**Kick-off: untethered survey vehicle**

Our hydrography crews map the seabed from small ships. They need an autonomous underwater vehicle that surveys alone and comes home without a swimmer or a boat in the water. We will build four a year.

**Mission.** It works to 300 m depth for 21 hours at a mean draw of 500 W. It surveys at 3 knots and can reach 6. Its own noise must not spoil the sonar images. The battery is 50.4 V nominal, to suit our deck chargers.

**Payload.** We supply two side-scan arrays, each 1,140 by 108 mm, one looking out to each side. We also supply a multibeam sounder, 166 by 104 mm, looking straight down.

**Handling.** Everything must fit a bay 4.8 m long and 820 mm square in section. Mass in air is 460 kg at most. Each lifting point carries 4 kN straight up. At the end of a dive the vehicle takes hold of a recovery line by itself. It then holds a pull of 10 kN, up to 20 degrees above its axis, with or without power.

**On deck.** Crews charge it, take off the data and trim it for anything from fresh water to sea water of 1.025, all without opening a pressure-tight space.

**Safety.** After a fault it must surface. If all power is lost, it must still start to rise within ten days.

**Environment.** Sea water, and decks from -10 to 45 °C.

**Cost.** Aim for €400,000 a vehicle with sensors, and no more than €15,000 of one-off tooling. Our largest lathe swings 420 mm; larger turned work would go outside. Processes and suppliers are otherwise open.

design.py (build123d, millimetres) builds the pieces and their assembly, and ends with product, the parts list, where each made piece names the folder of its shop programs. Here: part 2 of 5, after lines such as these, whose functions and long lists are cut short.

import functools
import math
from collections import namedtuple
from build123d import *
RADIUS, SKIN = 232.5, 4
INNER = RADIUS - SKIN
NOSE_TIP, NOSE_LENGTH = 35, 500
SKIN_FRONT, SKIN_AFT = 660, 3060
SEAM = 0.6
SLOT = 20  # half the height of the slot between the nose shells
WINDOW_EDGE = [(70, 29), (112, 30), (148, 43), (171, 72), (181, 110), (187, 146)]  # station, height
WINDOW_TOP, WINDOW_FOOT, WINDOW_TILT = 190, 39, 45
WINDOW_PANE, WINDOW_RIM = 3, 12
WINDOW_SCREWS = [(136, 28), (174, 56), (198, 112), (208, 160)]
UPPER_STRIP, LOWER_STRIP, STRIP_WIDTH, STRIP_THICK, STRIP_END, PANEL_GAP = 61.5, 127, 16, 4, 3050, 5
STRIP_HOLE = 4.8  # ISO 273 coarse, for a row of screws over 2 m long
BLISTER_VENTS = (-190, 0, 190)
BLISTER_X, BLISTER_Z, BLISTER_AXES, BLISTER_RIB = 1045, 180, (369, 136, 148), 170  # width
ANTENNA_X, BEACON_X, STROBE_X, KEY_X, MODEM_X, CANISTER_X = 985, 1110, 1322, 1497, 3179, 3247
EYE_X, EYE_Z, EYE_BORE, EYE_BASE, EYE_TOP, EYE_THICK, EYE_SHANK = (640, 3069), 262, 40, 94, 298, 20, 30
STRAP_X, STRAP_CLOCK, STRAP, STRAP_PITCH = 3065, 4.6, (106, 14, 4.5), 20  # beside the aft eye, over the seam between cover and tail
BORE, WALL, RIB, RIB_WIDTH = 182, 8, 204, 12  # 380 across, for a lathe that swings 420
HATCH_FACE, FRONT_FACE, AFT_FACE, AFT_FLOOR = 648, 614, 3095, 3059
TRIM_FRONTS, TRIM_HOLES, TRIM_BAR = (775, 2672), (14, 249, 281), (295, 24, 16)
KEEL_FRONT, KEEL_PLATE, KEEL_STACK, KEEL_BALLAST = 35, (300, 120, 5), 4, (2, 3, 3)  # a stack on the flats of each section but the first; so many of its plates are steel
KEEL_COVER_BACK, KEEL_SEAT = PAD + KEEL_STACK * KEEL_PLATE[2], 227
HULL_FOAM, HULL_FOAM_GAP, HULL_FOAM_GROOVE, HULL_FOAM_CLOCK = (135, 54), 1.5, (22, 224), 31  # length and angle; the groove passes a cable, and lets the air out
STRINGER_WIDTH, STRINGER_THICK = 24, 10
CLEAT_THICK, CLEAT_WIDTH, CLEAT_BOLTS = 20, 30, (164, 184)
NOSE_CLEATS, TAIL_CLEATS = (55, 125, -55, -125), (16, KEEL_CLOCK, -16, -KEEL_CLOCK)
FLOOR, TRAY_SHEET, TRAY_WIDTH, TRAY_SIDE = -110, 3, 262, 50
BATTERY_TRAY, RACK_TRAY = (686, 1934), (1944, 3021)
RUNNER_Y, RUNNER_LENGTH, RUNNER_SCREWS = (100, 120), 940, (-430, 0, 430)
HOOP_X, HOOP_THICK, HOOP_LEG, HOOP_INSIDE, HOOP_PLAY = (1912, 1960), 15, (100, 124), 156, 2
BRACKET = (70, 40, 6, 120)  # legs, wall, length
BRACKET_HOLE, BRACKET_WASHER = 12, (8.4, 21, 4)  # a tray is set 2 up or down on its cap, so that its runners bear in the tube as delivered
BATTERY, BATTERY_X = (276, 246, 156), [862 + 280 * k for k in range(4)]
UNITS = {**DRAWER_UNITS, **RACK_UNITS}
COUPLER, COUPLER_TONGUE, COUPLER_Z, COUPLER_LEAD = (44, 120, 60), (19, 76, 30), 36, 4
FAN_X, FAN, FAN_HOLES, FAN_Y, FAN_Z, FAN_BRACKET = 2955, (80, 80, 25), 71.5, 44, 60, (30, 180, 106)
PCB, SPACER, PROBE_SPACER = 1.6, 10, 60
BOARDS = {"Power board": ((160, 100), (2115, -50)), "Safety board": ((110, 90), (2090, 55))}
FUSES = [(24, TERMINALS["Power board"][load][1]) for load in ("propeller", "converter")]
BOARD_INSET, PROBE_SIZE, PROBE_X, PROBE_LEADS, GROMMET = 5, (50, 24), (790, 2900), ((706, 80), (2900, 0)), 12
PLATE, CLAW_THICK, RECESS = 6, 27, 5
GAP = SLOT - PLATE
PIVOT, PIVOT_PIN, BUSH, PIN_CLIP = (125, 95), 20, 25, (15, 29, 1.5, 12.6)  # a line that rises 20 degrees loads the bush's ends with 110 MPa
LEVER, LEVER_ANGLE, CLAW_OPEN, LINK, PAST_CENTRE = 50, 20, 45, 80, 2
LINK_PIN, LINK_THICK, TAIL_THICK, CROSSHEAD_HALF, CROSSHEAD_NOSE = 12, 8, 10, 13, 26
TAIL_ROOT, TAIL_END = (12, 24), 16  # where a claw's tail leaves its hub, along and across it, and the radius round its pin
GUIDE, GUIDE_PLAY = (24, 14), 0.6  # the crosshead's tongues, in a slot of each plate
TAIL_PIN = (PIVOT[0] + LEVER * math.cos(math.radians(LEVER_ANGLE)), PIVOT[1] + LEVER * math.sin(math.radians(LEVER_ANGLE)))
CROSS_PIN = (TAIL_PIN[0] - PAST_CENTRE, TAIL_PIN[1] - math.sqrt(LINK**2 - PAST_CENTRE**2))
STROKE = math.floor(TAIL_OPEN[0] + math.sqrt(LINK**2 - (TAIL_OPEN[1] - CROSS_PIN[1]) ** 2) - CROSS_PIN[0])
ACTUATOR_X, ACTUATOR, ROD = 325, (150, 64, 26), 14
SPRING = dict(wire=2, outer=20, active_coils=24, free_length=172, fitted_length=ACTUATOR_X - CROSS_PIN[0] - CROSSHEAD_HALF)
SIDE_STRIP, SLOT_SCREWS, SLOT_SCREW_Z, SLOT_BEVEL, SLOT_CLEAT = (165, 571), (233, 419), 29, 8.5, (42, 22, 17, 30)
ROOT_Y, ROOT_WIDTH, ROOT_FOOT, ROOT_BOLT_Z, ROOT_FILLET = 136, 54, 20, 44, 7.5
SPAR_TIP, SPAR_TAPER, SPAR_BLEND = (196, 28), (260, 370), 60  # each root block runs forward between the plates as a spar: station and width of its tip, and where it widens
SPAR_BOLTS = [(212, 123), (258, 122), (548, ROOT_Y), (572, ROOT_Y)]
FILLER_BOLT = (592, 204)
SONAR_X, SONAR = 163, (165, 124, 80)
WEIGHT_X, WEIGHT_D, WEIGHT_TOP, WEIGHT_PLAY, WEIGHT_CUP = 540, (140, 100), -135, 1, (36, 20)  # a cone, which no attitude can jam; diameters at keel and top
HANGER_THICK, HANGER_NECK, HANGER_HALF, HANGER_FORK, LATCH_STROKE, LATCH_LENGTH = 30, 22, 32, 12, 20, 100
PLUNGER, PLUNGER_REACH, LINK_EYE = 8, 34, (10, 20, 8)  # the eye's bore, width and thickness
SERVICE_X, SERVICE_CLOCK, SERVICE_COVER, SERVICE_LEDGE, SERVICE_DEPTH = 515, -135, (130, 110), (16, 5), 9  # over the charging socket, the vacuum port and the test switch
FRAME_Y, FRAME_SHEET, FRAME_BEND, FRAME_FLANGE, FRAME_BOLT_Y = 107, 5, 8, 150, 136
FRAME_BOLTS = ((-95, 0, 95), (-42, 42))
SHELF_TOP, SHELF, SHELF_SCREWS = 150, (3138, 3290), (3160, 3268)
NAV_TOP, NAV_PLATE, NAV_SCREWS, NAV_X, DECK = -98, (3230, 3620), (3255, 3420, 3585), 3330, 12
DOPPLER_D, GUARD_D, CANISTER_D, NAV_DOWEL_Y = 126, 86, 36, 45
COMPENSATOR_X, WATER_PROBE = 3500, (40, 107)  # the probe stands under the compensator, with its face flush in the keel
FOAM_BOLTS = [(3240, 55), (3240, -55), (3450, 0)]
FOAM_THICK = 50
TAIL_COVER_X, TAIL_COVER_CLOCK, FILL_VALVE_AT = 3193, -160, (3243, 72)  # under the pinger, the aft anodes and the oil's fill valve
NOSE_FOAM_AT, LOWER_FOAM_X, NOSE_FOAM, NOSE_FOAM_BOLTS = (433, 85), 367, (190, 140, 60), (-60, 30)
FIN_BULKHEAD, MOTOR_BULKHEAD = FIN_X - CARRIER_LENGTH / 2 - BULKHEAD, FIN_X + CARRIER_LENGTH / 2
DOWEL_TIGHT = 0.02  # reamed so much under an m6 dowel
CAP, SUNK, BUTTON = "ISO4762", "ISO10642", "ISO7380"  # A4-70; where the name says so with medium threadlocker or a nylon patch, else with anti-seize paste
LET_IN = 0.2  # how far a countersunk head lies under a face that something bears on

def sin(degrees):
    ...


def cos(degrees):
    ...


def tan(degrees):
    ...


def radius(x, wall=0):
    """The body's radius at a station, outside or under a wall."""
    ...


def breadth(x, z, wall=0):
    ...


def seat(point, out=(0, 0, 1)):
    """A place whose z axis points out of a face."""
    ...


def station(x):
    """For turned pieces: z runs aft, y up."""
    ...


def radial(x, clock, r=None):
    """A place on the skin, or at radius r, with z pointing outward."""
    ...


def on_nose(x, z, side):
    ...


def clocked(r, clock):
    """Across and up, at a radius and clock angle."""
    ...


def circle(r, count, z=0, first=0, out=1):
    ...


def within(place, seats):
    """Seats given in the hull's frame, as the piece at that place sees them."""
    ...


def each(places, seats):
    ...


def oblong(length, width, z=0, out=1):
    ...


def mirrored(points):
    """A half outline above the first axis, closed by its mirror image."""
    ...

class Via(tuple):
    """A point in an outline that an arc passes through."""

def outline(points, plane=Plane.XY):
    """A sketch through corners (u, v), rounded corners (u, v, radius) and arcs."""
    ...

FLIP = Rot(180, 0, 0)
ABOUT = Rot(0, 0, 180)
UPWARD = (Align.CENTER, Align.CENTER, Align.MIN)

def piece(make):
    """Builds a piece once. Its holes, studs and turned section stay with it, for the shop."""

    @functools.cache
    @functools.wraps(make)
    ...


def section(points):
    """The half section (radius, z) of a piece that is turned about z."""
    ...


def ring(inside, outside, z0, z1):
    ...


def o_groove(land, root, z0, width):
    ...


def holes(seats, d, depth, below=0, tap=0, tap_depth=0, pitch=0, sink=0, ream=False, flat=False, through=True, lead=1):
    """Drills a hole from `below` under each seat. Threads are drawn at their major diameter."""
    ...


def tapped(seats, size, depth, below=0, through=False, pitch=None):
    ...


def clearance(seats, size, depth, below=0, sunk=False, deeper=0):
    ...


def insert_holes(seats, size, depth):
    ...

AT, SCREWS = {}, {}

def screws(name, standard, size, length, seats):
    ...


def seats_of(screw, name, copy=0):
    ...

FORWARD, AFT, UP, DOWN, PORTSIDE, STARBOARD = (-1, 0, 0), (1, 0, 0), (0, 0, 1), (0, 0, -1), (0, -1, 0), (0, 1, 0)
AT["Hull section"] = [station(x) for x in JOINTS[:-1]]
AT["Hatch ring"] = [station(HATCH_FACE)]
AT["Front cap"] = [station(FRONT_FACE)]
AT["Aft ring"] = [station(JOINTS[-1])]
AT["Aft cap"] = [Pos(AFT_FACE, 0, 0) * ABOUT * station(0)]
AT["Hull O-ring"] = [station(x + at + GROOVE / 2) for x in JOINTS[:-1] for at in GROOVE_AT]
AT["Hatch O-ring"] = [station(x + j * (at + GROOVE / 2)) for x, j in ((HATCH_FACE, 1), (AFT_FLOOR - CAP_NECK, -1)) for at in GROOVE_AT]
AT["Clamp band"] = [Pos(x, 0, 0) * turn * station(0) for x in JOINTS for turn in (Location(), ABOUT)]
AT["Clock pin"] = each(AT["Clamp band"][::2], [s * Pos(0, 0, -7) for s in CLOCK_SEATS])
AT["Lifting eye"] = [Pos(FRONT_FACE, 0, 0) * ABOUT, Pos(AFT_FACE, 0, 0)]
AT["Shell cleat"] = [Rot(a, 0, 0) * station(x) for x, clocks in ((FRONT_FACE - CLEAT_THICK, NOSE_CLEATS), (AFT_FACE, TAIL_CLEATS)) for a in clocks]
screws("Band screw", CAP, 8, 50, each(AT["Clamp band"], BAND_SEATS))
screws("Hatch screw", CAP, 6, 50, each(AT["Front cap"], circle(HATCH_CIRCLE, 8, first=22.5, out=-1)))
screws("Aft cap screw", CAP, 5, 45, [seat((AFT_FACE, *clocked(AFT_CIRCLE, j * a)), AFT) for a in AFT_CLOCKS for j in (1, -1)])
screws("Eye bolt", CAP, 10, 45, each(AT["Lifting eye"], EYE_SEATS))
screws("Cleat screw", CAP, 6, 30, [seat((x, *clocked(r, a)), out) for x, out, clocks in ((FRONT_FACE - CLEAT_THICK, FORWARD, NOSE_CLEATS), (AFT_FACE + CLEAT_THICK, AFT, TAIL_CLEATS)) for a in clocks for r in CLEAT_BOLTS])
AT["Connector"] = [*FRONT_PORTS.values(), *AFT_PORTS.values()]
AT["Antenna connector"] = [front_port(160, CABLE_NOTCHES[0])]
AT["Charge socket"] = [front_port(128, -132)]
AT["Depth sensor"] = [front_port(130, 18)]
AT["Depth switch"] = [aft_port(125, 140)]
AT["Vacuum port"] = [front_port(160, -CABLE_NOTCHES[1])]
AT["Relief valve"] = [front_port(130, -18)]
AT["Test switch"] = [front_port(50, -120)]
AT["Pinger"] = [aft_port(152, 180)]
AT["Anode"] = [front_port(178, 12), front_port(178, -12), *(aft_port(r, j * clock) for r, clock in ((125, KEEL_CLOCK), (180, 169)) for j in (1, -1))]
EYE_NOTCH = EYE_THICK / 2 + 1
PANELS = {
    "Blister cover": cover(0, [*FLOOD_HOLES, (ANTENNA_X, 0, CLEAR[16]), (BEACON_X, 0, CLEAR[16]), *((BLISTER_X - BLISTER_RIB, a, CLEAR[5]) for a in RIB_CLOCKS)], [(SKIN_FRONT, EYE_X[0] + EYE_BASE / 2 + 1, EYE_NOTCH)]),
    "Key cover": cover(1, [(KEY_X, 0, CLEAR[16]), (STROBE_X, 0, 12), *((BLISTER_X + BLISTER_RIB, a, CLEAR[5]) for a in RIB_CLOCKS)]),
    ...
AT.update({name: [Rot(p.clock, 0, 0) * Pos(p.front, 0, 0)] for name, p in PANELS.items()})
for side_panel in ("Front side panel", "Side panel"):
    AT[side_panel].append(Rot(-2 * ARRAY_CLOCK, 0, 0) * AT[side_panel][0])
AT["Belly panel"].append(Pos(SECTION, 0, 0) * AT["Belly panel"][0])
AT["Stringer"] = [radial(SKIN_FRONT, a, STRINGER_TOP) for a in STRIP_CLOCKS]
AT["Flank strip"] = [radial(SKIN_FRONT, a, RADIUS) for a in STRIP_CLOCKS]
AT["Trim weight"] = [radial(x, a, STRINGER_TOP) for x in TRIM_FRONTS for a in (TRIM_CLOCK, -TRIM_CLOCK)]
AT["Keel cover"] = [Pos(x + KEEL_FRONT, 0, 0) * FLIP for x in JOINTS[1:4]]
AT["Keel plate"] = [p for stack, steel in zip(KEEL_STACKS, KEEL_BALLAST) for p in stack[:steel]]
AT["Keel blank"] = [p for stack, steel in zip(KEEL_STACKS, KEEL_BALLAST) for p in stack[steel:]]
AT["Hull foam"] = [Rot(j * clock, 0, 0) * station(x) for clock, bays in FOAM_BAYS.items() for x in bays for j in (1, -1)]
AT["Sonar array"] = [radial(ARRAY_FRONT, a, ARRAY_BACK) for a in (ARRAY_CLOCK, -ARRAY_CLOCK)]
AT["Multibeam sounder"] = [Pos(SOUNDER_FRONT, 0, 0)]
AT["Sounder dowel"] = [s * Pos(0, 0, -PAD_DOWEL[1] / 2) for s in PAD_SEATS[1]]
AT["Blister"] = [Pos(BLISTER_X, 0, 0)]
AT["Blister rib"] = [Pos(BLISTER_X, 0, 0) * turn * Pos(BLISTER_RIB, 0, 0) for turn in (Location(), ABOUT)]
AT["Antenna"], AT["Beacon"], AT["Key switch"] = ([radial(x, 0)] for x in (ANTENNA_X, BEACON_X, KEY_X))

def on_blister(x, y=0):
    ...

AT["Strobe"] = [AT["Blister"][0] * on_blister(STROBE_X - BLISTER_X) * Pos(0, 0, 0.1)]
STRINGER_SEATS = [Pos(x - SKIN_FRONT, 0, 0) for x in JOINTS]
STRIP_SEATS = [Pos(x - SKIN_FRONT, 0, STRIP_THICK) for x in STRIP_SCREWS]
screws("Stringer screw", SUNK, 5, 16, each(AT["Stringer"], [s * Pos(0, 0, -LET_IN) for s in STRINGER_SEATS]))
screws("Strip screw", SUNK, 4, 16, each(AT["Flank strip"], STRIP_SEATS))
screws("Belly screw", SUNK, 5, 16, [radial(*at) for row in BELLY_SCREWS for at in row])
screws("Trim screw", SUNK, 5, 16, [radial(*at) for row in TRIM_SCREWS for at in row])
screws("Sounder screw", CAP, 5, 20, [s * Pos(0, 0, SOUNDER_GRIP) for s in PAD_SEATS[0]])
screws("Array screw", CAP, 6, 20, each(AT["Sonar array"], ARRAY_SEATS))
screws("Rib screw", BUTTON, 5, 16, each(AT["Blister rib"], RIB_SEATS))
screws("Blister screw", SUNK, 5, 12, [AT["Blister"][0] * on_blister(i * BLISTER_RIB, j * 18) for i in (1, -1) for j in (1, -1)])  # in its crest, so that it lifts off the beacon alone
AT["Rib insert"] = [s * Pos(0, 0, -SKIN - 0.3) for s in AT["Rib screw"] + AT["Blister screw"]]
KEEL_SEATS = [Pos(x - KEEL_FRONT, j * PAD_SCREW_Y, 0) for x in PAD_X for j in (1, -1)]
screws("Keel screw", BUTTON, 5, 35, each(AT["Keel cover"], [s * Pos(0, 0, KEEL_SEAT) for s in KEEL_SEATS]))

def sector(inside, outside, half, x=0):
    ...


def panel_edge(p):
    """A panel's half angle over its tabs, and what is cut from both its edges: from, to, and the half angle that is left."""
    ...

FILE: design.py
@piece
def rolled_panel(name):
    p = PANELS[name]
    whole, cuts = panel_edge(p)
    on_panel = lambda x, clock: radial(x - p.front, clock - p.clock, RADIUS)
    with BuildPart() as part:
        extrude(sector(INNER, RADIUS, whole), p.aft - p.front)
        for front, aft, left in cuts:
            extrude([Rot(j * (left + 5), 0, 0) * sector(INNER - 1, RADIUS + 1, 5, front - p.front).face() for j in (1, -1)], aft - front, dir=AFT, mode=Mode.SUBTRACT)
        for front, aft, half in p.windows:
            extrude(sector(INNER - 1, RADIUS + 1, math.degrees(half / RADIUS), front - p.front), aft - front, mode=Mode.SUBTRACT)
        for x, clock, d in p.drilled:
            holes([on_panel(x, clock)], d, SKIN)
        if p.tabs:
            clearance([on_panel(x, p.clock + j * (p.half + math.degrees(PANEL_GAP / 2 / RADIUS))) for x in p.tabs for j in (1, -1)], 4, SKIN)
        if name == "Aft cover":
            tapped(within(AT[name][0], each(AT["Eye strap"], STRAP_SEATS[:2])), 4, SKIN, below=STRAP[2], through=True)
        if p.sunk:
            clearance([on_panel(*at) for at in p.sunk], 5, SKIN, sunk=True)
    return part.part


def make_blister_cover():
    return rolled_panel("Blister cover")


def make_key_cover():
    return rolled_panel("Key cover")


def make_middle_cover():
    return rolled_panel("Middle cover")


def make_narrow_cover():
    return rolled_panel("Narrow cover")


def make_aft_cover():
    return rolled_panel("Aft cover")


def make_front_side_panel():
    return rolled_panel("Front side panel")


def make_side_panel():
    return rolled_panel("Side panel")


def make_front_belly_panel():
    return rolled_panel("Front belly panel")


def make_belly_panel():
    return rolled_panel("Belly panel")


def make_aft_belly_panel():
    return rolled_panel("Aft belly panel")


@piece
def make_stringer():
    with BuildPart() as part:
        Box(SKIN_AFT - SKIN_FRONT, STRINGER_WIDTH, STRINGER_THICK, align=(Align.MIN, Align.CENTER, Align.MAX))
        clearance(STRINGER_SEATS, 5, STRINGER_THICK, sunk=True, deeper=LET_IN)
        tapped(STRIP_SEATS, 4, STRINGER_THICK, below=STRIP_THICK, through=True)
    return part.part


@piece
def make_flank_strip():
    with BuildPart() as part:
        Box(STRIP_END - SKIN_FRONT, STRIP_WIDTH, STRIP_THICK, align=(Align.MIN, Align.CENTER, Align.MIN))
        holes(STRIP_SEATS, STRIP_HOLE, STRIP_THICK, sink=2.24 * 4)
    return part.part


@piece
def make_trim_weight():
    with BuildPart() as part:
        Box(*TRIM_BAR, align=(Align.MIN, Align.CENTER, Align.MAX))
        tapped([Pos(x, 0, 0) for x in TRIM_HOLES], 5, TRIM_BAR[2], through=True)
    return part.part


@piece
def make_keel_plate():
    with BuildPart() as part:
        Box(*KEEL_PLATE, align=(Align.MIN, Align.CENTER, Align.MIN))
        fillet(part.edges().filter_by(Axis.Z), 3)
        holes([s * Pos(0, 0, KEEL_PLATE[2]) for s in KEEL_SEATS], 6, KEEL_PLATE[2])
    return part.part


def make_keel_blank():
    return make_keel_plate()


@piece
def make_keel_cover():
    """Flush in the belly, it clamps a stack of plates to the hull."""
    (length, width, _), seats = KEEL_PLATE, [s * Pos(0, 0, KEEL_SEAT) for s in KEEL_SEATS]
    edge = math.sqrt(RADIUS**2 - (width / 2) ** 2)
    with BuildPart() as part:
        extrude(outline([(-width / 2, KEEL_COVER_BACK), (width / 2, KEEL_COVER_BACK), (width / 2, edge), Via((0, RADIUS)), (-width / 2, edge)], Plane.YZ), length)
        holes(seats, 11, RADIUS - KEEL_SEAT, below=KEEL_SEAT - RADIUS, flat=True, through=False)
        clearance(seats, 5, KEEL_SEAT - KEEL_COVER_BACK)
    return part.part


@piece
def make_hull_foam():
    """Bonded to the hull between two ribs."""
    (length, angle), (groove, middle) = HULL_FOAM, HULL_FOAM_GROOVE
    arc = lambda r: [clocked(r, -angle / 2), Via((0, r)), clocked(r, angle / 2)]
    with BuildPart() as part:
        extrude(outline([*arc(INNER - HULL_FOAM_GAP), *arc(BORE + WALL + 0.1)[::-1]]), length)
        with BuildSketch():
            SlotCenterPoint((0, INNER), (0, middle), groove)
        extrude(amount=length, mode=Mode.SUBTRACT)
    return part.part


@functools.cache
def blister_body(wall):
    ball = Solid.make_sphere(1, Plane((0, 0, 0), x_dir=DOWN, z_dir=AFT))
    return Pos(0, 0, BLISTER_Z) * scale(ball, tuple(a - wall for a in BLISTER_AXES), about=(0, 0, 0), mode=Mode.PRIVATE)


def hull_drum(length):
    return Solid.make_cylinder(RADIUS, length, Plane((-length / 2, 0, 0), x_dir=DOWN, z_dir=AFT))


@piece
def make_blister():
    outside, inside = blister_body(0), blister_body(SKIN)
    with BuildPart() as part:
        add(outside)
        add(inside, mode=Mode.SUBTRACT)
        split(bisect_by=Plane.XY.offset(BLISTER_Z + 2))
        add(hull_drum(3 * BLISTER_AXES[0]), mode=Mode.SUBTRACT)
        clearance(within(AT["Blister"][0], AT["Strobe"]), 16, SKIN + 1)
        holes([on_blister(x) for x in BLISTER_VENTS], 6, SKIN + 1)
        clearance(seats_of("Blister screw", "Blister"), 5, SKIN + 0.5, sunk=True)
    return part.part


@piece
def make_blister_rib():
    """It stays on its cover, screwed from below, and the blister is screwed to it."""
    room = Pos(-BLISTER_RIB, 0, 0) * blister_body(SKIN + 0.15)
    with BuildPart() as part:
        extrude(outline([(-104, 200), (104, 200), (104, 330), (-104, 330)], Plane.YZ), 9, both=True)
        add(room, mode=Mode.INTERSECT)
        add(hull_drum(40), mode=Mode.SUBTRACT)
        extrude(outline([(-48, 252, 4), (48, 252, 4), (34, 284, 14), (-34, 284, 14)], Plane.YZ), 10, both=True, mode=Mode.SUBTRACT)
        insert_holes([s for s in seats_of("Rib insert", "Blister rib") if abs(s.position.X) < BLISTER_RIB], 5, 12.5)
    return part.part


# ================================================================ trays and electronics
TRAYS = {"Battery tray": BATTERY_TRAY, "Rack tray": RACK_TRAY}
UNDER = FLOOR - TRAY_SHEET
AT.update({name: [Pos(span[0], 0, UNDER)] for name, span in TRAYS.items()})
AT["Runner"] = [Pos(sum(span) / 2, 0, UNDER) * turn for span in TRAYS.values() for turn in (Location(), ABOUT)]
AT["Tray bracket"] = [Pos(HATCH_FACE, 0, UNDER), Pos(AFT_FLOOR, 0, UNDER) * ABOUT]
AT["Tray hoop"] = [station(x) for x in HOOP_X]
AT["Battery"] = [Pos(x, 0, FLOOR) for x in BATTERY_X]
AT["Coupler socket"] = [Pos(BATTERY_TRAY[1] - COUPLER[0] / 2, 0, FLOOR)]
AT["Coupler plug"] = [Pos(RACK_TRAY[0] + COUPLER[0] / 2, 0, FLOOR) * ABOUT]
AT.update({name: [Pos(*at, FLOOR) for at in unit.places] for name, unit in UNITS.items()})
AT["Fan bracket"] = [Pos(FAN_X, 0, FLOOR)]
AT["Fan"] = [seat((FAN_X, j * FAN_Y, FLOOR + FAN_Z), FORWARD) for j in (1, -1)]  # they drive the air along the rack and the hull's wall, which the sea cools
AT.update({name: [Pos(*at, FLOOR + SPACER)] for name, (size, at) in BOARDS.items()})
AT["Leak probe"] = [Pos(x, 0, UNDER - PROBE_SPACER - PCB) for x in PROBE_X]
AT["Grommet"] = [Pos(*at, UNDER) for at in PROBE_LEADS]
PROBE_HOLES = [Pos(i * (PROBE_SIZE[0] / 2 - BOARD_INSET), 0, PCB) for i in (-1, 1)]


def feet(size):
    """Where a unit is screwed to the tray from below."""
    if size[0] > 160:
        return oblong(size[0] - 40, min(size[1] - 50, 140), -TRAY_SHEET, -1)
    return [seat((j * (size[0] / 2 - 12), j * min(size[1] / 2 - 12, 20), -TRAY_SHEET), DOWN) for j in (1, -1)]


def board_holes(name):
    return oblong(*(s - 2 * BOARD_INSET for s in BOARDS[name][0]), PCB)


AT["Board spacer"] = [AT[name][0] * s * Pos(0, 0, -PCB - SPACER) for name in BOARDS for s in board_holes(name)]
AT["Probe spacer"] = each(AT["Leak probe"], [s * Pos(0, 0, PROBE_SPACER) * FLIP for s in PROBE_HOLES])
RUNNER_SEATS = [Pos(x, RUNNER_Y[0] + 9, TRAY_SHEET) for x in RUNNER_SCREWS]
BRACKET_SEATS = [seat((BRACKET[2] + BRACKET_WASHER[2], y, -25), AFT) for y in (-22, 22)]
FAN_SEATS = oblong(FAN_HOLES, FAN_HOLES, FAN[2])
FAN_FEET = [seat((FAN_BRACKET[0] - 10, j * 70, -TRAY_SHEET), DOWN) for j in (1, -1)]
TRAY_SEATS = [Pos(BRACKET[0] - 16, y, TRAY_SHEET) for y in (-45, 0, 45)]
HOOP_SEATS = [seat((j * sum(HOOP_LEG) / 2, UNDER, HOOP_THICK / 2), (0, -1, 0)) for j in (1, -1)]
screws("Runner screw", SUNK, 4, 16, each(AT["Runner"], [s * Pos(0, 0, -LET_IN) for s in RUNNER_SEATS]))
screws("Hoop screw", CAP, 6, 20, each(AT["Tray hoop"], HOOP_SEATS))
screws("Bracket screw, thread lock", CAP, 8, 25, each(AT["Tray bracket"], BRACKET_SEATS))
AT["Bracket washer"] = [s * Pos(0, 0, -BRACKET_WASHER[2]) for s in AT["Bracket screw, thread lock"]]
screws("Fan screw", CAP, 4, 30, each(AT["Fan"], FAN_SEATS))
screws("Tray screw, thread lock", CAP, 6, 10, each(AT["Tray bracket"], TRAY_SEATS))
screws("Battery screw, thread lock", CAP, 6, 12, each(AT["Battery"], feet(BATTERY)))
screws("Unit screw", CAP, 4, 10, each(AT["Coupler plug"] + AT["Coupler socket"], feet(COUPLER)) + each(AT["Fan bracket"], FAN_FEET) + [s for name, unit in UNITS.items() for s in each(AT[name], feet(unit.size))])
screws("Board screw", CAP, 3, 6, [s for name in BOARDS for s in each(AT[name], board_holes(name))])
screws("Probe spacer screw", SUNK, 3, 10, [s * FLIP * Pos(0, 0, TRAY_SHEET - LET_IN) for s in AT["Probe spacer"]])
screws("Probe screw", CAP, 3, 6, each(AT["Leak probe"], [s * Pos(0, 0, -PCB) * FLIP for s in PROBE_HOLES]))


@piece
def tray(name):
    front, aft = TRAYS[name]
    mine = lambda other: within(AT[name][0], [s for s in AT[other] if front < s.position.X < aft])
    half, t = TRAY_WIDTH / 2, TRAY_SHEET
    with BuildPart() as part:
        extrude(outline([(-half, TRAY_SIDE), (-half, 0, 2 * t + 1), (half, 0, 2 * t + 1), (half, TRAY_SIDE), (half - t, TRAY_SIDE), (half - t, t, t + 1), (t - half, t, t + 1), (t - half, TRAY_SIDE)], Plane.YZ), aft - front)
        clearance(mine("Runner screw"), 4, t, below=-LET_IN, sunk=True, deeper=LET_IN)
        clearance(mine("Tray screw, thread lock") + mine("Battery screw, thread lock") + mine("Hoop screw"), 6, t)
        clearance(mine("Unit screw"), 4, t)
        tapped([Pos(s.position.X, s.position.Y, t) for s in mine("Board spacer")], 3, t, through=True)
        clearance(mine("Probe spacer screw"), 3, t, below=-LET_IN, sunk=True, deeper=LET_IN)
        holes([s * Pos(0, 0, t) for s in mine("Grommet")], GROMMET, t)
    return part.part


def make_battery_tray():
    return tray("Battery tray")


def make_rack_tray():
    return tray("Rack tray")


RUNNER_SECTION = [(RUNNER_Y[0], 0), *((y, -math.sqrt((BORE - 0.1) ** 2 - y**2) - UNDER) for y in RUNNER_Y), (RUNNER_Y[1], 0)]


@piece
def make_runner():
    with BuildPart() as part:
        extrude(outline(RUNNER_SECTION, Plane.YZ), RUNNER_LENGTH / 2, both=True)
        tapped(RUNNER_SEATS, 4, 15, below=TRAY_SHEET)
    return part.part


@piece
def make_tray_hoop():
    """Holds the free end of a tray down, against the top of the bore."""
    arch = lambda y, r: [(-y, FLOOR), (-y, math.sqrt(r**2 - y**2)), Via((0, r)), (y, math.sqrt(r**2 - y**2)), (y, FLOOR)]
    with BuildPart() as part:
        extrude(outline([*arch(HOOP_LEG[1], BORE - HOOP_PLAY), *arch(HOOP_LEG[0], HOOP_INSIDE)[::-1]]), HOOP_THICK)
        tapped(HOOP_SEATS, 6, 19, below=TRAY_SHEET)
    return part.part


@piece
def make_tray_bracket():
    long, short, wall, length = BRACKET
    with BuildPart() as part:
        extrude(outline([(0, 0), (long, 0), (long, -wall), (wall, -wall), (wall, -short), (0, -short)], Plane.XZ), length / 2, both=True)
        holes([s * Pos(0, 0, -wall - BRACKET_WASHER[2]) * FLIP for s in BRACKET_SEATS], BRACKET_HOLE, wall)
        tapped(TRAY_SEATS, 6, wall, below=TRAY_SHEET, through=True)
    return part.part


@piece
def make_fan_bracket():
    (foot, width, height), t = FAN_BRACKET, TRAY_SHEET
    with BuildPart() as part:
        extrude(outline([(foot, 0), (foot, t), (t, t, t + 1), (t, height), (0, height), (0, 0, 2 * t + 1)], Plane.XZ), width / 2, both=True)
        holes(seats_of("Fan", "Fan bracket"), FAN[0] - 4, t)
        tapped(seats_of("Fan screw", "Fan bracket"), 4, t, below=FAN[2], through=True)
        tapped(FAN_FEET, 4, t, below=t, through=True)
    return part.part


@piece
def bare_board(name, pegs=()):
    with BuildPart() as part:
        Box(*BOARDS[name][0], PCB, align=UPWARD)
        holes(board_holes(name), 3.2, PCB)
        if pegs:
            holes([Pos(*at, PCB) for at in pegs], 2.4, PCB)
    return part.part


def make_power_board():
    return bare_board("Power board", tuple(FUSES))


def make_safety_board():
    return bare_board("Safety board")


@piece
def make_leak_probe():
    with BuildPart() as part:
        Box(*PROBE_SIZE, PCB, align=UPWARD)
        holes(PROBE_HOLES, 3.2, PCB)
    return part.part


# ================================================================ nose
SIDES = (Location(), FLIP)
AT["Upper nose shell"] = AT["Nose window"] = [Pos(NOSE_TIP + NOSE_LENGTH, 0, 0)]
AT["Lower nose shell"] = [Pos(NOSE_TIP + NOSE_LENGTH, 0, 0) * FLIP]
AT["Service cover"] = AT["Service frame"] = [Rot(SERVICE_CLOCK, 0, 0) * Pos(NOSE_TIP + NOSE_LENGTH, 0, 0)]
AT["Upper claw plate"], AT["Lower claw plate"] = [Pos(0, 0, GAP)], [Pos(0, 0, -SLOT)]
AT["Root block"] = [side * Pos(FRONT_FACE, ROOT_Y, 0) for side in SIDES]
AT["Side strip"] = list(SIDES)
AT["Slot filler"] = [side * Pos(*FILLER_BOLT, 0) for side in SIDES]
AT["Claw"] = AT["Claw bush"] = [side * Pos(*PIVOT, 0) for side in SIDES]
AT["Claw pin"] = [Pos(PIVOT[0], j * PIVOT[1], SLOT) for j in (1, -1)]
AT["Claw pin clip"] = [p * Pos(0, 0, -2 * SLOT - PIN_CLIP[2] - 0.15) for p in AT["Claw pin"]]
LINK_Z = TAIL_THICK / 2 + 0.3
LINK_TURN = math.degrees(math.atan2(TAIL_PIN[1] - CROSS_PIN[1], PAST_CENTRE))
AT["Toggle link"] = [Pos(CROSS_PIN[0], j * CROSS_PIN[1], z) * Rot(0, 0, j * LINK_TURN) for j in (1, -1) for z in (-LINK_Z - LINK_THICK, LINK_Z)]
AT["Link pin"] = [Pos(x, j * y, -13) for j in (1, -1) for x, y in (CROSS_PIN, TAIL_PIN)]
AT["Crosshead"] = [Pos(CROSS_PIN[0], 0, 0)]
AT["Crosshead magnet"] = [Pos(CROSS_PIN[0] - CROSSHEAD_NOSE, 0, -TAIL_THICK / 2)]  # potted in its pocket
AT["Claw sensor"] = [Pos(CROSS_PIN[0] - CROSSHEAD_NOSE, 0, -SLOT) * FLIP]
AT["Claw spring"] = [station(CROSS_PIN[0] + CROSSHEAD_HALF)]
AT["Claw actuator"] = [Pos(ACTUATOR_X, 0, -GAP)]
AT["Actuator rod"] = [station(CROSS_PIN[0] + CROSSHEAD_HALF)]
AT["Avoidance sonar"] = [Pos(SONAR_X + SONAR[0] / 2, 0, SLOT)]
AT["Weight hanger"] = AT["Drop weight"] = [Pos(WEIGHT_X, 0, WEIGHT_TOP)]
AT["Release link"] = [AT["Drop weight"][0] * Rot(0, 0, 90)]
AT["Latch actuator"] = AT["Latch plunger"] = [Plane((WEIGHT_X - HANGER_NECK, 0, WEIGHT_TOP + HANGER_THICK / 2), x_dir=STARBOARD, z_dir=FORWARD).location]  # on the centre line, clear of every port's plug
AT["Nose foam"] = [Pos(NOSE_FOAM_AT[0], j * NOSE_FOAM_AT[1], SLOT + k * NOSE_FOAM[2]) for k in (0, 1) for j in (1, -1)] + [Pos(LOWER_FOAM_X, j * NOSE_FOAM_AT[1], -SLOT) * FLIP for j in (1, -1)]


def slot_cleat(x, j, k):
    """A cleat on side j of plate k, with x pointing out and its face just under the shell."""
    point = Vector(x, j * breadth(x, SLOT_SCREW_Z, SKIN), k * SLOT)
    out = Vector((x - NOSE_TIP - NOSE_LENGTH) / (NOSE_LENGTH - SKIN) ** 2, point.Y / INNER**2, 0).normalized()
    return Plane(point - out * 0.35, x_dir=out, z_dir=(0, 0, k)).location


AT["Slot cleat"] = [slot_cleat(x, j, k) for k in (1, -1) for j in (1, -1) for x in SLOT_SCREWS]
SLOT_SEAT = seat((0, 0, SLOT_SCREW_Z - SLOT), (cos(SLOT_BEVEL), 0, sin(SLOT_BEVEL)))
ROOT_SEATS = [seat((-ROOT_FOOT, 0, j * ROOT_BOLT_Z), FORWARD) for j in (1, -1)]
HANGER_SEATS = [seat((FRONT_FACE - WEIGHT_X - HANGER_NECK, j * 48, HANGER_THICK / 2), FORWARD) for j in (1, -1)]
LATCH_SEATS = [Pos(i * 22, 0, 5) for i in (1, -1)]
SONAR_SEATS = oblong(SONAR[0] - 50, SONAR[1] + 20, 6)
ACTUATOR_SEATS = [Pos(ACTUATOR[0] / 2, 0, -PLATE) * s for s in oblong(ACTUATOR[0] - 30, ACTUATOR[1] - 18, out=-1)]
screws("Root bolt", CAP, 10, 35, each(AT["Root block"], ROOT_SEATS))
screws("Plate bolt", CAP, 8, 50, [Pos(x, j * y, SLOT) for j in (1, -1) for x, y in [*SPAR_BOLTS, FILLER_BOLT]])
screws("Strip bolt", CAP, 8, 85, [p * Pos(-SLOT_CLEAT[3], 0, SLOT_CLEAT[2]) for p in AT["Slot cleat"][:4]])
AT["Plate nut"] = [Pos(s.position.X, s.position.Y, -s.position.Z) * FLIP for s in AT["Plate bolt"] + AT["Strip bolt"]]
screws("Actuator screw", SUNK, 5, 16, each(AT["Claw actuator"], ACTUATOR_SEATS))
screws("Sonar screw", CAP, 5, 12, each(AT["Avoidance sonar"], SONAR_SEATS))
screws("Hanger screw", CAP, 8, 35, each(AT["Weight hanger"], HANGER_SEATS))
screws("Latch screw", CAP, 4, 12, each(AT["Latch actuator"], LATCH_SEATS))
FOAM_SEATS = [Pos(x, 0, NOSE_FOAM[2] + 2) for x in NOSE_FOAM_BOLTS]
screws("Nose foam bolt", CAP, 6, 130, each(AT["Nose foam"][2:4], FOAM_SEATS))
screws("Lower foam bolt", CAP, 6, 70, each(AT["Nose foam"][4:], FOAM_SEATS))
screws("Window screw", SUNK, 4, 12, [on_nose(x, z, j) for x, z in WINDOW_SCREWS for j in (1, -1)])
AT["Window insert"] = [s * Pos(0, 0, -SKIN - 0.3) for s in AT["Window screw"]]
SERVICE_SCREWS = [j * (SERVICE_COVER[0] - SERVICE_LEDGE[0]) / 2 for j in (-1, 1)]
screws("Service screw", SUNK, 4, 12, [Rot(SERVICE_CLOCK + 90, 0, 0) * on_nose(SERVICE_X + x, 0, 1) for x in SERVICE_SCREWS] + [radial(TAIL_COVER_X + x, TAIL_COVER_CLOCK) for x in SERVICE_SCREWS])
AT["Service insert"] = [s * Pos(0, 0, -SKIN - 0.3) for s in AT["Service screw"]]
NOSE_SEATS = [[p * SLOT_SEAT * Pos(0, 0, SKIN + 0.1) for p in AT["Slot cleat"][4 * k : 4 * k + 4]] + [radial(FRONT_FACE - CLEAT_THICK / 2, a) for a in NOSE_CLEATS[k::2]] for k in (0, 1)]
screws("Nose screw", SUNK, 5, 16, NOSE_SEATS[0] + NOSE_SEATS[1])


@functools.cache
def nose_body(wall, length=SKIN_FRONT - NOSE_TIP - NOSE_LENGTH - SEAM / 2):
    """The solid nose under a wall, about the middle of its ellipse; the seam of its face lies underneath."""
    with BuildPart() as body:
        with BuildSketch(Plane((0, 0, 0), x_dir=AFT, z_dir=STARBOARD)):
            with BuildLine():
                EllipticalCenterArc((0, 0), NOSE_LENGTH - wall, RADIUS - wall, start_angle=90, arc_size=90)
                Polyline((0, RADIUS - wall), (length, RADIUS - wall), (length, 0), (wall - NOSE_LENGTH, 0))
            make_face()
        revolve(axis=Axis.X)
    return body.part


WINDOW_PLANE = Plane((-NOSE_LENGTH - 100, 0, 100), x_dir=(cos(WINDOW_TILT), 0, sin(WINDOW_TILT)), z_dir=(-sin(WINDOW_TILT), 0, cos(WINDOW_TILT)))


def window_outline(shrink=0):
    """The opening as seen square on to the window."""
    middle = NOSE_TIP + NOSE_LENGTH
    side = [(WINDOW_FOOT, 0, radius(WINDOW_FOOT)), *((x, breadth(x, z), z) for x, z in WINDOW_EDGE), (WINDOW_TOP, 0, radius(WINDOW_TOP))]
    half = [WINDOW_PLANE.to_local_coords(Vector(x - middle, y, z)) for x, y, z in side]
    with BuildSketch(WINDOW_PLANE) as sketch:
        with BuildLine():
            Spline(*mirrored([(p.X, round(p.Y, 3)) for p in half]), periodic=True)
        make_face()
        scale(by=1 - shrink / 100, about=(sum(p.X for p in (half[0], half[-1])) / 2, 0, 0))
    return sketch.sketch


def nose_half():
    add(nose_body(0))
    add(nose_body(SKIN, NOSE_LENGTH), mode=Mode.SUBTRACT)
    split(bisect_by=Plane.XY.offset(SLOT + SEAM / 2))


NOSE_NOTCH = [(x - NOSE_TIP - NOSE_LENGTH, y, *r) for x, y, *r in mirrored([(FRONT_FACE - EYE_SHANK - 4, EYE_NOTCH, 5.5), (SKIN_FRONT + 20, EYE_NOTCH)])]
WEIGHT_HOLE = WEIGHT_D[0] + 8

def service_outline(longer=0, wider=0, x=SERVICE_X - NOSE_TIP - NOSE_LENGTH):
    """A service opening as seen square on to it, grown all round."""
    with BuildSketch() as sketch:
        with Locations((x, 0)):
            RectangleRounded(SERVICE_COVER[0] + 2 * longer, SERVICE_COVER[1] + 2 * wider, 15 + wider)
    return sketch.sketch


def service_cover(opening, outside, inside, seats):
    extrude(opening(-SEAM, -SEAM), RADIUS + 1)
    add(outside, mode=Mode.INTERSECT)
    add(inside, mode=Mode.SUBTRACT)
    clearance(seats, 4, SKIN, sunk=True)


def service_frame(opening, outside, inside, seats):
    extrude(opening(12, 12), RADIUS + 1)
    extrude(opening(-SERVICE_LEDGE[0], -SERVICE_LEDGE[1]), RADIUS + 1, mode=Mode.SUBTRACT)
    add(outside, mode=Mode.INTERSECT)
    add(inside, mode=Mode.SUBTRACT)
    holes(seats, 5, SERVICE_DEPTH)


@piece
def make_upper_nose_shell():
    with BuildPart() as part:
        nose_half()
        extrude(window_outline(), -260, mode=Mode.SUBTRACT)
        extrude(outline(NOSE_NOTCH), RADIUS + 1, mode=Mode.SUBTRACT)
        clearance(within(AT["Upper nose shell"][0], NOSE_SEATS[0]), 5, SKIN + 0.5, sunk=True)
        clearance(seats_of("Window screw", "Upper nose shell"), 4, SKIN, sunk=True)
    return part.part


@piece
def make_lower_nose_shell():
    with BuildPart() as part:
        nose_half()
        with Locations((WEIGHT_X - NOSE_TIP - NOSE_LENGTH, 0, 0)):
            Cylinder(WEIGHT_HOLE / 2, RADIUS + 1, align=UPWARD, mode=Mode.SUBTRACT)
        extrude(Rot(SERVICE_CLOCK + 180, 0, 0) * service_outline(), RADIUS + 1, mode=Mode.SUBTRACT)
        clearance(within(AT["Lower nose shell"][0], NOSE_SEATS[1]), 5, SKIN + 0.5, sunk=True)
    return part.part


@piece
def make_service_cover():
    """Flush in the starboard bow."""
    with BuildPart() as part:
        service_cover(service_outline, nose_body(0), nose_body(SKIN + 0.1), seats_of("Service screw", "Service cover")[:2])
    return part.part


@piece
def make_service_frame():
    """Bonded under the shell, as a ledge for the cover."""
    with BuildPart() as part:
        service_frame(service_outline, nose_body(SKIN + 0.1), nose_body(SKIN + SERVICE_DEPTH), seats_of("Service insert", "Service frame")[:2])
    return part.part


@piece
def make_nose_window():
    """A flush pane, thin enough to pass the sonar's sound, on a flange that lies under the shell."""
    with BuildPart() as hollow:
        extrude(window_outline(WINDOW_RIM), -260)
        add(nose_body(WINDOW_PANE), mode=Mode.INTERSECT)
    with BuildPart() as part:
        add(nose_body(0))
        extrude(window_outline(0.5), -260, mode=Mode.INTERSECT)
        add(nose_body(SKIN + 0.1))
        add(nose_body(SKIN + 8, NOSE_LENGTH), mode=Mode.SUBTRACT)
        add(hollow.part, mode=Mode.SUBTRACT)
        with Locations((220 - NOSE_TIP - NOSE_LENGTH, 0, SLOT + 1)):
            Box(220, 326, RADIUS, align=(Align.MAX, Align.CENTER, Align.MIN), mode=Mode.INTERSECT)
        insert_holes(seats_of("Window insert", "Nose window"), 4, 9)
    return part.part


def nose_curve(z, inset, front, aft):
    """Points along the nose at height z, set in from the skin."""
    angle = lambda x: math.acos(min(1, (NOSE_TIP + NOSE_LENGTH - x) / (NOSE_LENGTH * math.sqrt(1 - (z / RADIUS) ** 2))))
    half = math.sqrt(RADIUS**2 - z**2)
    turns = [angle(front) + (angle(aft) - angle(front)) * k / 6 for k in range(7)]
    points = [(NOSE_TIP + NOSE_LENGTH - (NOSE_LENGTH * half / RADIUS - inset) * math.cos(t), (half - inset) * math.sin(t)) for t in turns]
    return [Via(p) if k % 2 else p for k, p in enumerate(points)]


def guide_slot():
    """Takes the side load of one claw off the actuator's rod; its front end stops the toggle past centre."""
    length = GUIDE[0] + STROKE + 1
    with BuildSketch() as sketch:
        with Locations((CROSS_PIN[0] + (length - GUIDE[0]) / 2, 0)):
            SlotOverall(length, GUIDE[1] + GUIDE_PLAY)
    return sketch.sketch


def claw_plate(face):
    """What both plates share; face is the height of their top."""
    edge, end, notch = breadth(FRONT_FACE, SLOT) - RECESS, FRONT_FACE - ROOT_FOOT - ROOT_FILLET - 1, ROOT_Y + ROOT_WIDTH / 2 + 4
    half = [*nose_curve(SLOT, 0.3, 0, 130), *nose_curve(SLOT, RECESS, 140, NOSE_TIP + NOSE_LENGTH), (FRONT_FACE - ROOT_FOOT - 1, edge), (FRONT_FACE - 2, edge), (FRONT_FACE - 2, notch),
            (end, notch), (end, ROOT_Y - ROOT_WIDTH / 2), (ACTUATOR_X + ACTUATOR[0] + 10, 100, 30)]
    extrude(outline(mirrored(half)), face)
    extrude(guide_slot(), face, mode=Mode.SUBTRACT)
    through = lambda name: [Pos(s.position.X, s.position.Y, face) for s in AT[name]]
    clearance(through("Plate nut"), 8, PLATE)
    holes(through("Claw pin"), PIVOT_PIN, PLATE, ream=True)
    return through


@piece
def make_upper_claw_plate():
    with BuildPart() as part:
        through = claw_plate(PLATE)
        tapped(through("Sonar screw"), 5, PLATE, through=True)
        tapped(through("Nose foam bolt"), 6, PLATE, through=True)
    return part.part


@piece
def make_lower_claw_plate():
    with BuildPart() as part:
        through = claw_plate(PLATE)
        tapped(through("Claw sensor"), 12, PLATE, through=True, pitch=1)
        tapped(through("Lower foam bolt"), 6, PLATE, through=True)
        clearance(seats_of("Actuator screw", "Lower claw plate"), 5, PLATE, sunk=True)
    return part.part


SPAR_FLANK = [(SPAR_TIP[0], ROOT_Y - ROOT_WIDTH / 2 + SPAR_TIP[1]), (SPAR_TAPER[0], ROOT_Y - ROOT_WIDTH / 2 + SPAR_TIP[1]), (SPAR_TAPER[1], ROOT_Y + ROOT_WIDTH / 2)]


@piece
def make_root_block():
    """Its spar takes the bending when the recovery line pulls up or down."""
    top, half = ROOT_BOLT_Z + 14, ROOT_WIDTH / 2
    tip, knee, full = ((x - FRONT_FACE, y - ROOT_Y) for x, y in SPAR_FLANK)
    with BuildPart() as part:
        extrude(outline(mirrored([(tip[0], GAP), (-ROOT_FOOT, GAP, ROOT_FILLET), (-ROOT_FOOT, top, 3), (0, top)]), Plane.XZ), half, both=True)
        extrude(outline([tip, (*knee, SPAR_BLEND), full, (tip[0], half)]), GAP, both=True, mode=Mode.SUBTRACT)
        clearance([s * Pos(0, 0, -ROOT_FOOT) * FLIP for s in ROOT_SEATS], 10, ROOT_FOOT)
        clearance([Pos(x - FRONT_FACE, y - ROOT_Y, GAP) for x, y in SPAR_BOLTS], 8, 2 * GAP)
    return part.part


@piece
def make_side_strip():
    front, aft = SIDE_STRIP
    with BuildPart() as part:
        extrude(outline([*nose_curve(0, 0, front, NOSE_TIP + NOSE_LENGTH), (aft, RADIUS), (aft, 184, 4), (SPAR_TAPER[1], SPAR_FLANK[2][1] + 3), (SPAR_TAPER[0] - 2, SPAR_FLANK[1][1] + 1, 40), (front, SPAR_FLANK[0][1] + 1, 3)]), GAP, both=True)
        clearance([Pos(s.position.X, s.position.Y, GAP) for s in AT["Strip bolt"][:2]], 8, 2 * GAP)
    return part.part


@piece
def make_slot_filler():
    """Closes the slot behind the side strip, with a round end."""
    x, y = FILLER_BOLT
    front, face = SIDE_STRIP[1] + 1 - x, Pos(0, -y, 0)
    with BuildPart() as part:
        with Locations((front, 0, 0)):
            Box(SKIN_FRONT - SEAM - x - front, 60, 2 * SLOT - 0.6, align=(Align.MIN, Align.CENTER, Align.CENTER))
        add(face * hull_drum(400), mode=Mode.INTERSECT)
        add(face * Solid.make_cylinder(INNER + 0.3, 400, Plane.YZ.offset(-200)), mode=Mode.SUBTRACT)
        with Locations((front, -18, 0)):
            Box(FRONT_FACE - 2 - x - front, INNER + 1 - y + 18, 2 * GAP, align=(Align.MIN, Align.MIN, Align.CENTER))
        with Locations(seat((front + 2, RADIUS - y - 2, 0), STARBOARD)):
            Cylinder(GAP + 2, SKIN, align=UPWARD, mode=Mode.SUBTRACT)
        clearance([Pos(0, 0, GAP)], 8, 2 * GAP)
    return part.part


@piece
def make_slot_cleat():
    length, width, height, bolt = SLOT_CLEAT
    face = lambda z: (SLOT_SCREW_Z - SLOT - z) * tan(SLOT_BEVEL)
    with BuildPart() as part:
        extrude(outline([(-length, 0), (face(0), 0), (face(height), height), (-length, height)], Plane.XZ), width / 2, both=True)
        clearance([Pos(-bolt, 0, height)], 8, height)
        tapped([SLOT_SEAT], 5, 13.5)
    return part.part


@piece
def make_claw():
    arm = [(-125, -93, 3), (-125, -75), Via((-104, -20)), (-58, 26), Via((-30, 37)), (-7, 36, 10), (31, 20, 16), (31, -24, 22), (-44, -18, 30), (-88, -44, 40), (-103, -76, 14), (-103, -93, 3)]
    tail = [(TAIL_ROOT[0], -TAIL_ROOT[1]), (LEVER, -TAIL_END), Via((LEVER + TAIL_END, 0)), (LEVER, TAIL_END), TAIL_ROOT]
    head, lever = outline(arm), outline(tail, Plane.XY.rotated((0, 0, LEVER_ANGLE)))
    with BuildPart() as part:
        with BuildSketch() as web:
            add([head, lever])
            fillet([v for v in web.vertices() if max(v.distance_to(s.wire()) for s in (head, lever)) < 0.001], 7.5)
        extrude(amount=TAIL_THICK / 2, both=True)
        extrude(head, CLAW_THICK / 2, both=True)
        holes([Pos(0, 0, CLAW_THICK / 2)], BUSH, CLAW_THICK, ream=True)
        holes([Rot(0, 0, LEVER_ANGLE) * Pos(LEVER, 0, TAIL_THICK / 2)], LINK_PIN + 0.03, TAIL_THICK, ream=True)
    return part.part


@piece
def make_claw_bush():
    half, r, bore = GAP - 0.15, BUSH / 2 + 0.025, PIVOT_PIN / 2 + 0.04  # the press takes 0.04 off its bore
    with BuildPart() as part:
        revolve(section([(bore, -half), (r - 0.3, -half), (r, 1 - half), (r, half - 1), (r - 0.3, half), (bore, half)]), Axis.Z)
    return part.part


@piece
def make_claw_pin():
    r, head, groove, width = PIVOT_PIN / 2 - 0.015, PIVOT_PIN / 2 + 3, -2 * SLOT - 0.1, PIN_CLIP[2] + 0.1
    with BuildPart() as part:
        revolve(section([(0, 3), (head - 0.5, 3), (head, 2.5), (head, 0), (r, 0), *o_groove(r, PIN_CLIP[0] / 2, groove, -width), (r, groove - 4.5), (r - 1, groove - 5.5), (0, groove - 5.5)]), Axis.Z)  # for DIN 6799 15
    return part.part


@piece
def make_toggle_link():
    with BuildPart() as part:
        with BuildSketch():
            SlotCenterPoint((LINK / 2, 0), (LINK, 0), 24)
        extrude(amount=LINK_THICK)
        holes([Pos(x, 0, LINK_THICK) for x in (0, LINK)], LINK_PIN - DOWEL_TIGHT, LINK_THICK, ream=True)
    return part.part


@piece
def make_crosshead():
    with BuildPart() as part:
        with BuildSketch() as plan:
            SlotCenterToCenter(2 * CROSS_PIN[1], 2 * CROSSHEAD_HALF, rotation=90)
            SlotCenterPoint((-CROSSHEAD_NOSE / 2, 0), (-CROSSHEAD_NOSE, 0), GUIDE[1])
            fillet(plan.vertices().sort_by_distance((-CROSSHEAD_HALF, 0, 0))[:2], 5.5)
        extrude(amount=TAIL_THICK / 2, both=True)
        with BuildSketch():
            SlotOverall(*GUIDE)
        extrude(amount=SLOT - 1, both=True)
        holes([Pos(0, j * CROSS_PIN[1], TAIL_THICK / 2) for j in (1, -1)], LINK_PIN + 0.03, TAIL_THICK, ream=True)
        holes([Pos(-CROSSHEAD_NOSE, 0, -TAIL_THICK / 2) * FLIP], 6.1, 3, flat=True, through=False)
        tapped([seat((CROSSHEAD_HALF, 0, 0), AFT)], 6, 9.5)
    return part.part


@piece
def make_claw_spring():
    with BuildPart() as part:
        revolve(section(ring(SPRING["outer"] - 2 * SPRING["wire"], SPRING["outer"], 0, SPRING["fitted_length"])), Axis.Z)
    return part.part


@piece
def make_weight_hanger():
    """An open fork, which the plunger crosses."""
    back, fork, end = FRONT_FACE - WEIGHT_X, HANGER_FORK / 2, -LINK_EYE[1] + 2
    flank = [(back, 60), (back - HANGER_NECK, 60, 3), (back - HANGER_NECK, HANGER_HALF, 7.5), (-HANGER_NECK, HANGER_HALF, 3)]
    slot = [(-fork, HANGER_HALF, 2), (-fork, end + fork), Via((0, end)), (fork, end + fork), (fork, HANGER_HALF, 2)]
    with BuildPart() as part:
        extrude(outline([*flank[:3], *slot[::-1], *mirrored(flank)[3:]]), HANGER_THICK)
        holes(within(AT["Weight hanger"][0], AT["Latch actuator"]), PLUNGER + 0.5, PLUNGER_REACH + 4, through=False)
        tapped(seats_of("Latch screw", "Weight hanger"), 4, 8.5, below=5)
        clearance([s * Pos(0, 0, -HANGER_NECK) * FLIP for s in HANGER_SEATS], 8, HANGER_NECK)
    return part.part


@piece
def make_drop_weight():
    (r, top, cup), keel = (d / 2 for d in (*WEIGHT_D, WEIGHT_CUP[0])), -RADIUS - WEIGHT_TOP + 0.5
    crown = lambda at: (at, keel + RADIUS - math.sqrt(RADIUS**2 - at**2))
    with BuildPart() as part:
        revolve(section([crown(0), Via(crown(r / 2)), crown(r), (r, crown(r)[1] + 8), (top, -WEIGHT_PLAY), (cup, -WEIGHT_PLAY), (cup, -WEIGHT_CUP[1]), (0, -WEIGHT_CUP[1])]), Axis.Z)
        tapped([Pos(0, 0, -WEIGHT_CUP[1])], 8, 14)
    return part.part


@piece
def make_nose_foam():
    with BuildPart() as part:
        with BuildSketch():
            RectangleRounded(*NOSE_FOAM[:2], 15)
        extrude(amount=NOSE_FOAM[2])
        holes([Pos(x, 0, NOSE_FOAM[2]) for x in NOSE_FOAM_BOLTS], 8, NOSE_FOAM[2])
    return part.part


# ================================================================ tail frame
FRAME_OUT = FRAME_Y + FRAME_SHEET
AT["Side frame"] = [side * Pos(AFT_FACE, FRAME_Y, 0) for side in SIDES]
AT["Modem shelf"] = [Pos(MODEM_X, 0, SHELF_TOP - DECK)]
AT["Navigation plate"] = [Pos(NAV_X, 0, NAV_TOP - DECK)]
AT["Modem"] = AT["Modem guard"] = [Pos(MODEM_X, 0, SHELF_TOP)]
AT["Canister socket"] = [Pos(CANISTER_X, 0, SHELF_TOP)]
AT["Data canister"] = [Pos(CANISTER_X, 0, SHELF_TOP + 20)]
AT["Inertial unit"] = [Pos(NAV_X, 0, NAV_TOP)]
AT["Doppler log"] = [Pos(NAV_X, 0, NAV_TOP - DECK) * FLIP]
AT["Navigation dowel"] = [Pos(NAV_X, j * NAV_DOWEL_Y, NAV_TOP - DECK / 2 - 14) for j in (1, -1)]
AT["Compensator"], AT["Water probe"] = [Pos(COMPENSATOR_X, 0, NAV_TOP)], [Pos(COMPENSATOR_X, 0, NAV_TOP - DECK) * FLIP]
AT["Fill valve"] = [Pos(*FILL_VALVE_AT, NAV_TOP - DECK) * FLIP]
AT["Tail foam"] = [side * Pos(FOAM_BOLTS[0][0], FRAME_OUT, 0) for side in SIDES]
AT["Jam nut"] = [AT[name][0] * Pos(0, 0, -grip) * FLIP for name, grip in (("Antenna", SKIN + 0.45), ("Beacon", SKIN + 0.45), ("Key switch", SKIN + 0.45), ("Strobe", SKIN + 1), ("Canister socket", DECK))]

FRAME_LENGTH = FIN_BULKHEAD - AFT_FACE
FRAME_SEATS = [[seat((x, FRAME_BOLT_Y - FRAME_Y, z), out) for z in heights] for x, out, heights in ((FRAME_SHEET, AFT, FRAME_BOLTS[0]), (FRAME_LENGTH - FRAME_SHEET, FORWARD, FRAME_BOLTS[1]))]
DECK_HOLES = [(x, SHELF_TOP - DECK / 2) for x in SHELF_SCREWS] + [(x, NAV_TOP - DECK / 2) for x in NAV_SCREWS]
MODEM_SEATS = [seat((0, j * 18, -DECK), DOWN) for j in (1, -1)]
GUARD_SEATS = circle(GUARD_D / 2 - 5.5, 4, -DECK, 45, -1)
INERTIAL_SEATS, DOPPLER_SEATS = circle(72, 4, -DECK, 45, -1), circle(48, 4, -DECK, 45, -1)
FOOT_SEATS = [seat((i * 45, 0, -DECK), DOWN) for i in (1, -1)]
PROBE_SEATS = [seat((0, j * 32, -DECK), DOWN) for j in (1, -1)]
UNIT_PLUGS = {"Modem": seat((MODEM_X, 0, SHELF_TOP), DOWN), "Inertial unit": seat((NAV_X - 70, *clocked(52, 40)), FORWARD),
              "Doppler log": Pos(NAV_X, 0, NAV_TOP - DECK - 20) * seat((0, 0, 0), (-cos(20), sin(20), 0)) * Pos(0, 0, DOPPLER_D / 2 - 2)}  # each unit's own wet-mate connector
screws("Frame bolt, thread lock", CAP, 8, 20, each(AT["Side frame"], FRAME_SEATS[0]))
screws("Bulkhead bolt, thread lock", CAP, 8, 20, each(AT["Side frame"], FRAME_SEATS[1]))
screws("Deck screw", SUNK, 6, 16, [seat((x, j * FRAME_OUT, z), (0, j, 0)) for j in (1, -1) for x, z in DECK_HOLES])
screws("Modem screw", CAP, 5, 20, each(AT["Modem"], MODEM_SEATS + GUARD_SEATS))
AT["Guard insert"] = each(AT["Modem guard"], [s * Pos(0, 0, -DECK) for s in GUARD_SEATS])
screws("Doppler screw", SUNK, 6, 20, each(AT["Doppler log"], DOPPLER_SEATS))
screws("Sensor screw", CAP, 6, 20, each(AT["Water probe"], PROBE_SEATS) + each(AT["Inertial unit"], INERTIAL_SEATS) + each(AT["Compensator"], FOOT_SEATS))
screws("Foam bolt", CAP, 5, 60, [seat((x, j * (FRAME_OUT + FOAM_THICK + 2), z), (0, j, 0)) for j in (1, -1) for x, z in FOAM_BOLTS])
AT["Foam washer"], AT["Nose foam washer"] = ([s * Pos(0, 0, -2) for s in bolts] for bolts in (AT["Foam bolt"], AT["Nose foam bolt"] + AT["Lower foam bolt"]))
FRAME_EDGE = [(0, 115), (30, 115), (44, SHELF_TOP + 6), (210, SHELF_TOP + 6), (500, 116), (FRAME_LENGTH - 30, 62), (FRAME_LENGTH, 62)]
FRAME_WINDOWS = [(85, 0, 70), (245, 0, 130), (440, 0, 100)]  # from the cap, height, diameter


@piece
def make_side_frame():
    """The same piece serves both sides, so its holes are symmetric."""
    t, flange, bend = FRAME_SHEET, FRAME_FLANGE - FRAME_Y, FRAME_BEND
    plan = [(0, flange), (0, 0, bend + t), (FRAME_LENGTH, 0, bend + t), (FRAME_LENGTH, flange), (FRAME_LENGTH - t, flange), (FRAME_LENGTH - t, t, bend), (t, t, bend), (t, flange)]
    outer = lambda x, z: seat((x - AFT_FACE, t, z), STARBOARD)
    with BuildPart() as part:
        extrude(outline(plan), RADIUS, both=True)
        extrude(outline(mirrored(FRAME_EDGE), Plane.XZ), RADIUS, both=True, mode=Mode.INTERSECT)
        for x, z, d in FRAME_WINDOWS:
            with Locations(outer(AFT_FACE + x, z)):
                Hole(d / 2)
        clearance([s * Pos(0, 0, -t) * FLIP for row in FRAME_SEATS for s in row], 8, t)
        clearance([outer(x, j * z) for x, z in DECK_HOLES for j in (1, -1)], 6, t, sunk=True)
        tapped([outer(*at) for at in FOAM_BOLTS], 5, t, through=True)
    return part.part


def deck(name, span, middle):
    """A plate between the side frames, tapped in its edges."""
    with Locations((span[0] - middle, 0, 0)):
        Box(span[1] - span[0], 2 * FRAME_Y, DECK, align=(Align.MIN, Align.CENTER, Align.MIN))
    tapped([s for s in seats_of("Deck screw", name) if 0 < s.position.Z < DECK], 6, 13, below=FRAME_SHEET)


@piece
def make_modem_shelf():
    with BuildPart() as part:
        deck("Modem shelf", SHELF, MODEM_X)
        clearance([Pos(s.position.X, s.position.Y, DECK) for s in MODEM_SEATS + GUARD_SEATS], 5, DECK)
        clearance([Pos(CANISTER_X - MODEM_X, 0, DECK)], 16, DECK)
        holes([Pos(0, 0, DECK)], 22, DECK)
    return part.part


@piece
def make_navigation_plate():
    on_top = lambda name: [Pos(s.position.X, s.position.Y, DECK) for s in seats_of(name, "Navigation plate")]
    with BuildPart() as part:
        deck("Navigation plate", NAV_PLATE, NAV_X)
        clearance(on_top("Sensor screw"), 6, DECK)
        clearance(on_top("Doppler screw"), 6, DECK, sunk=True)
        holes(on_top("Navigation dowel"), 6 - DOWEL_TIGHT, DECK, ream=True)
        tapped(on_top("Fill valve"), 10, DECK, through=True)
    return part.part
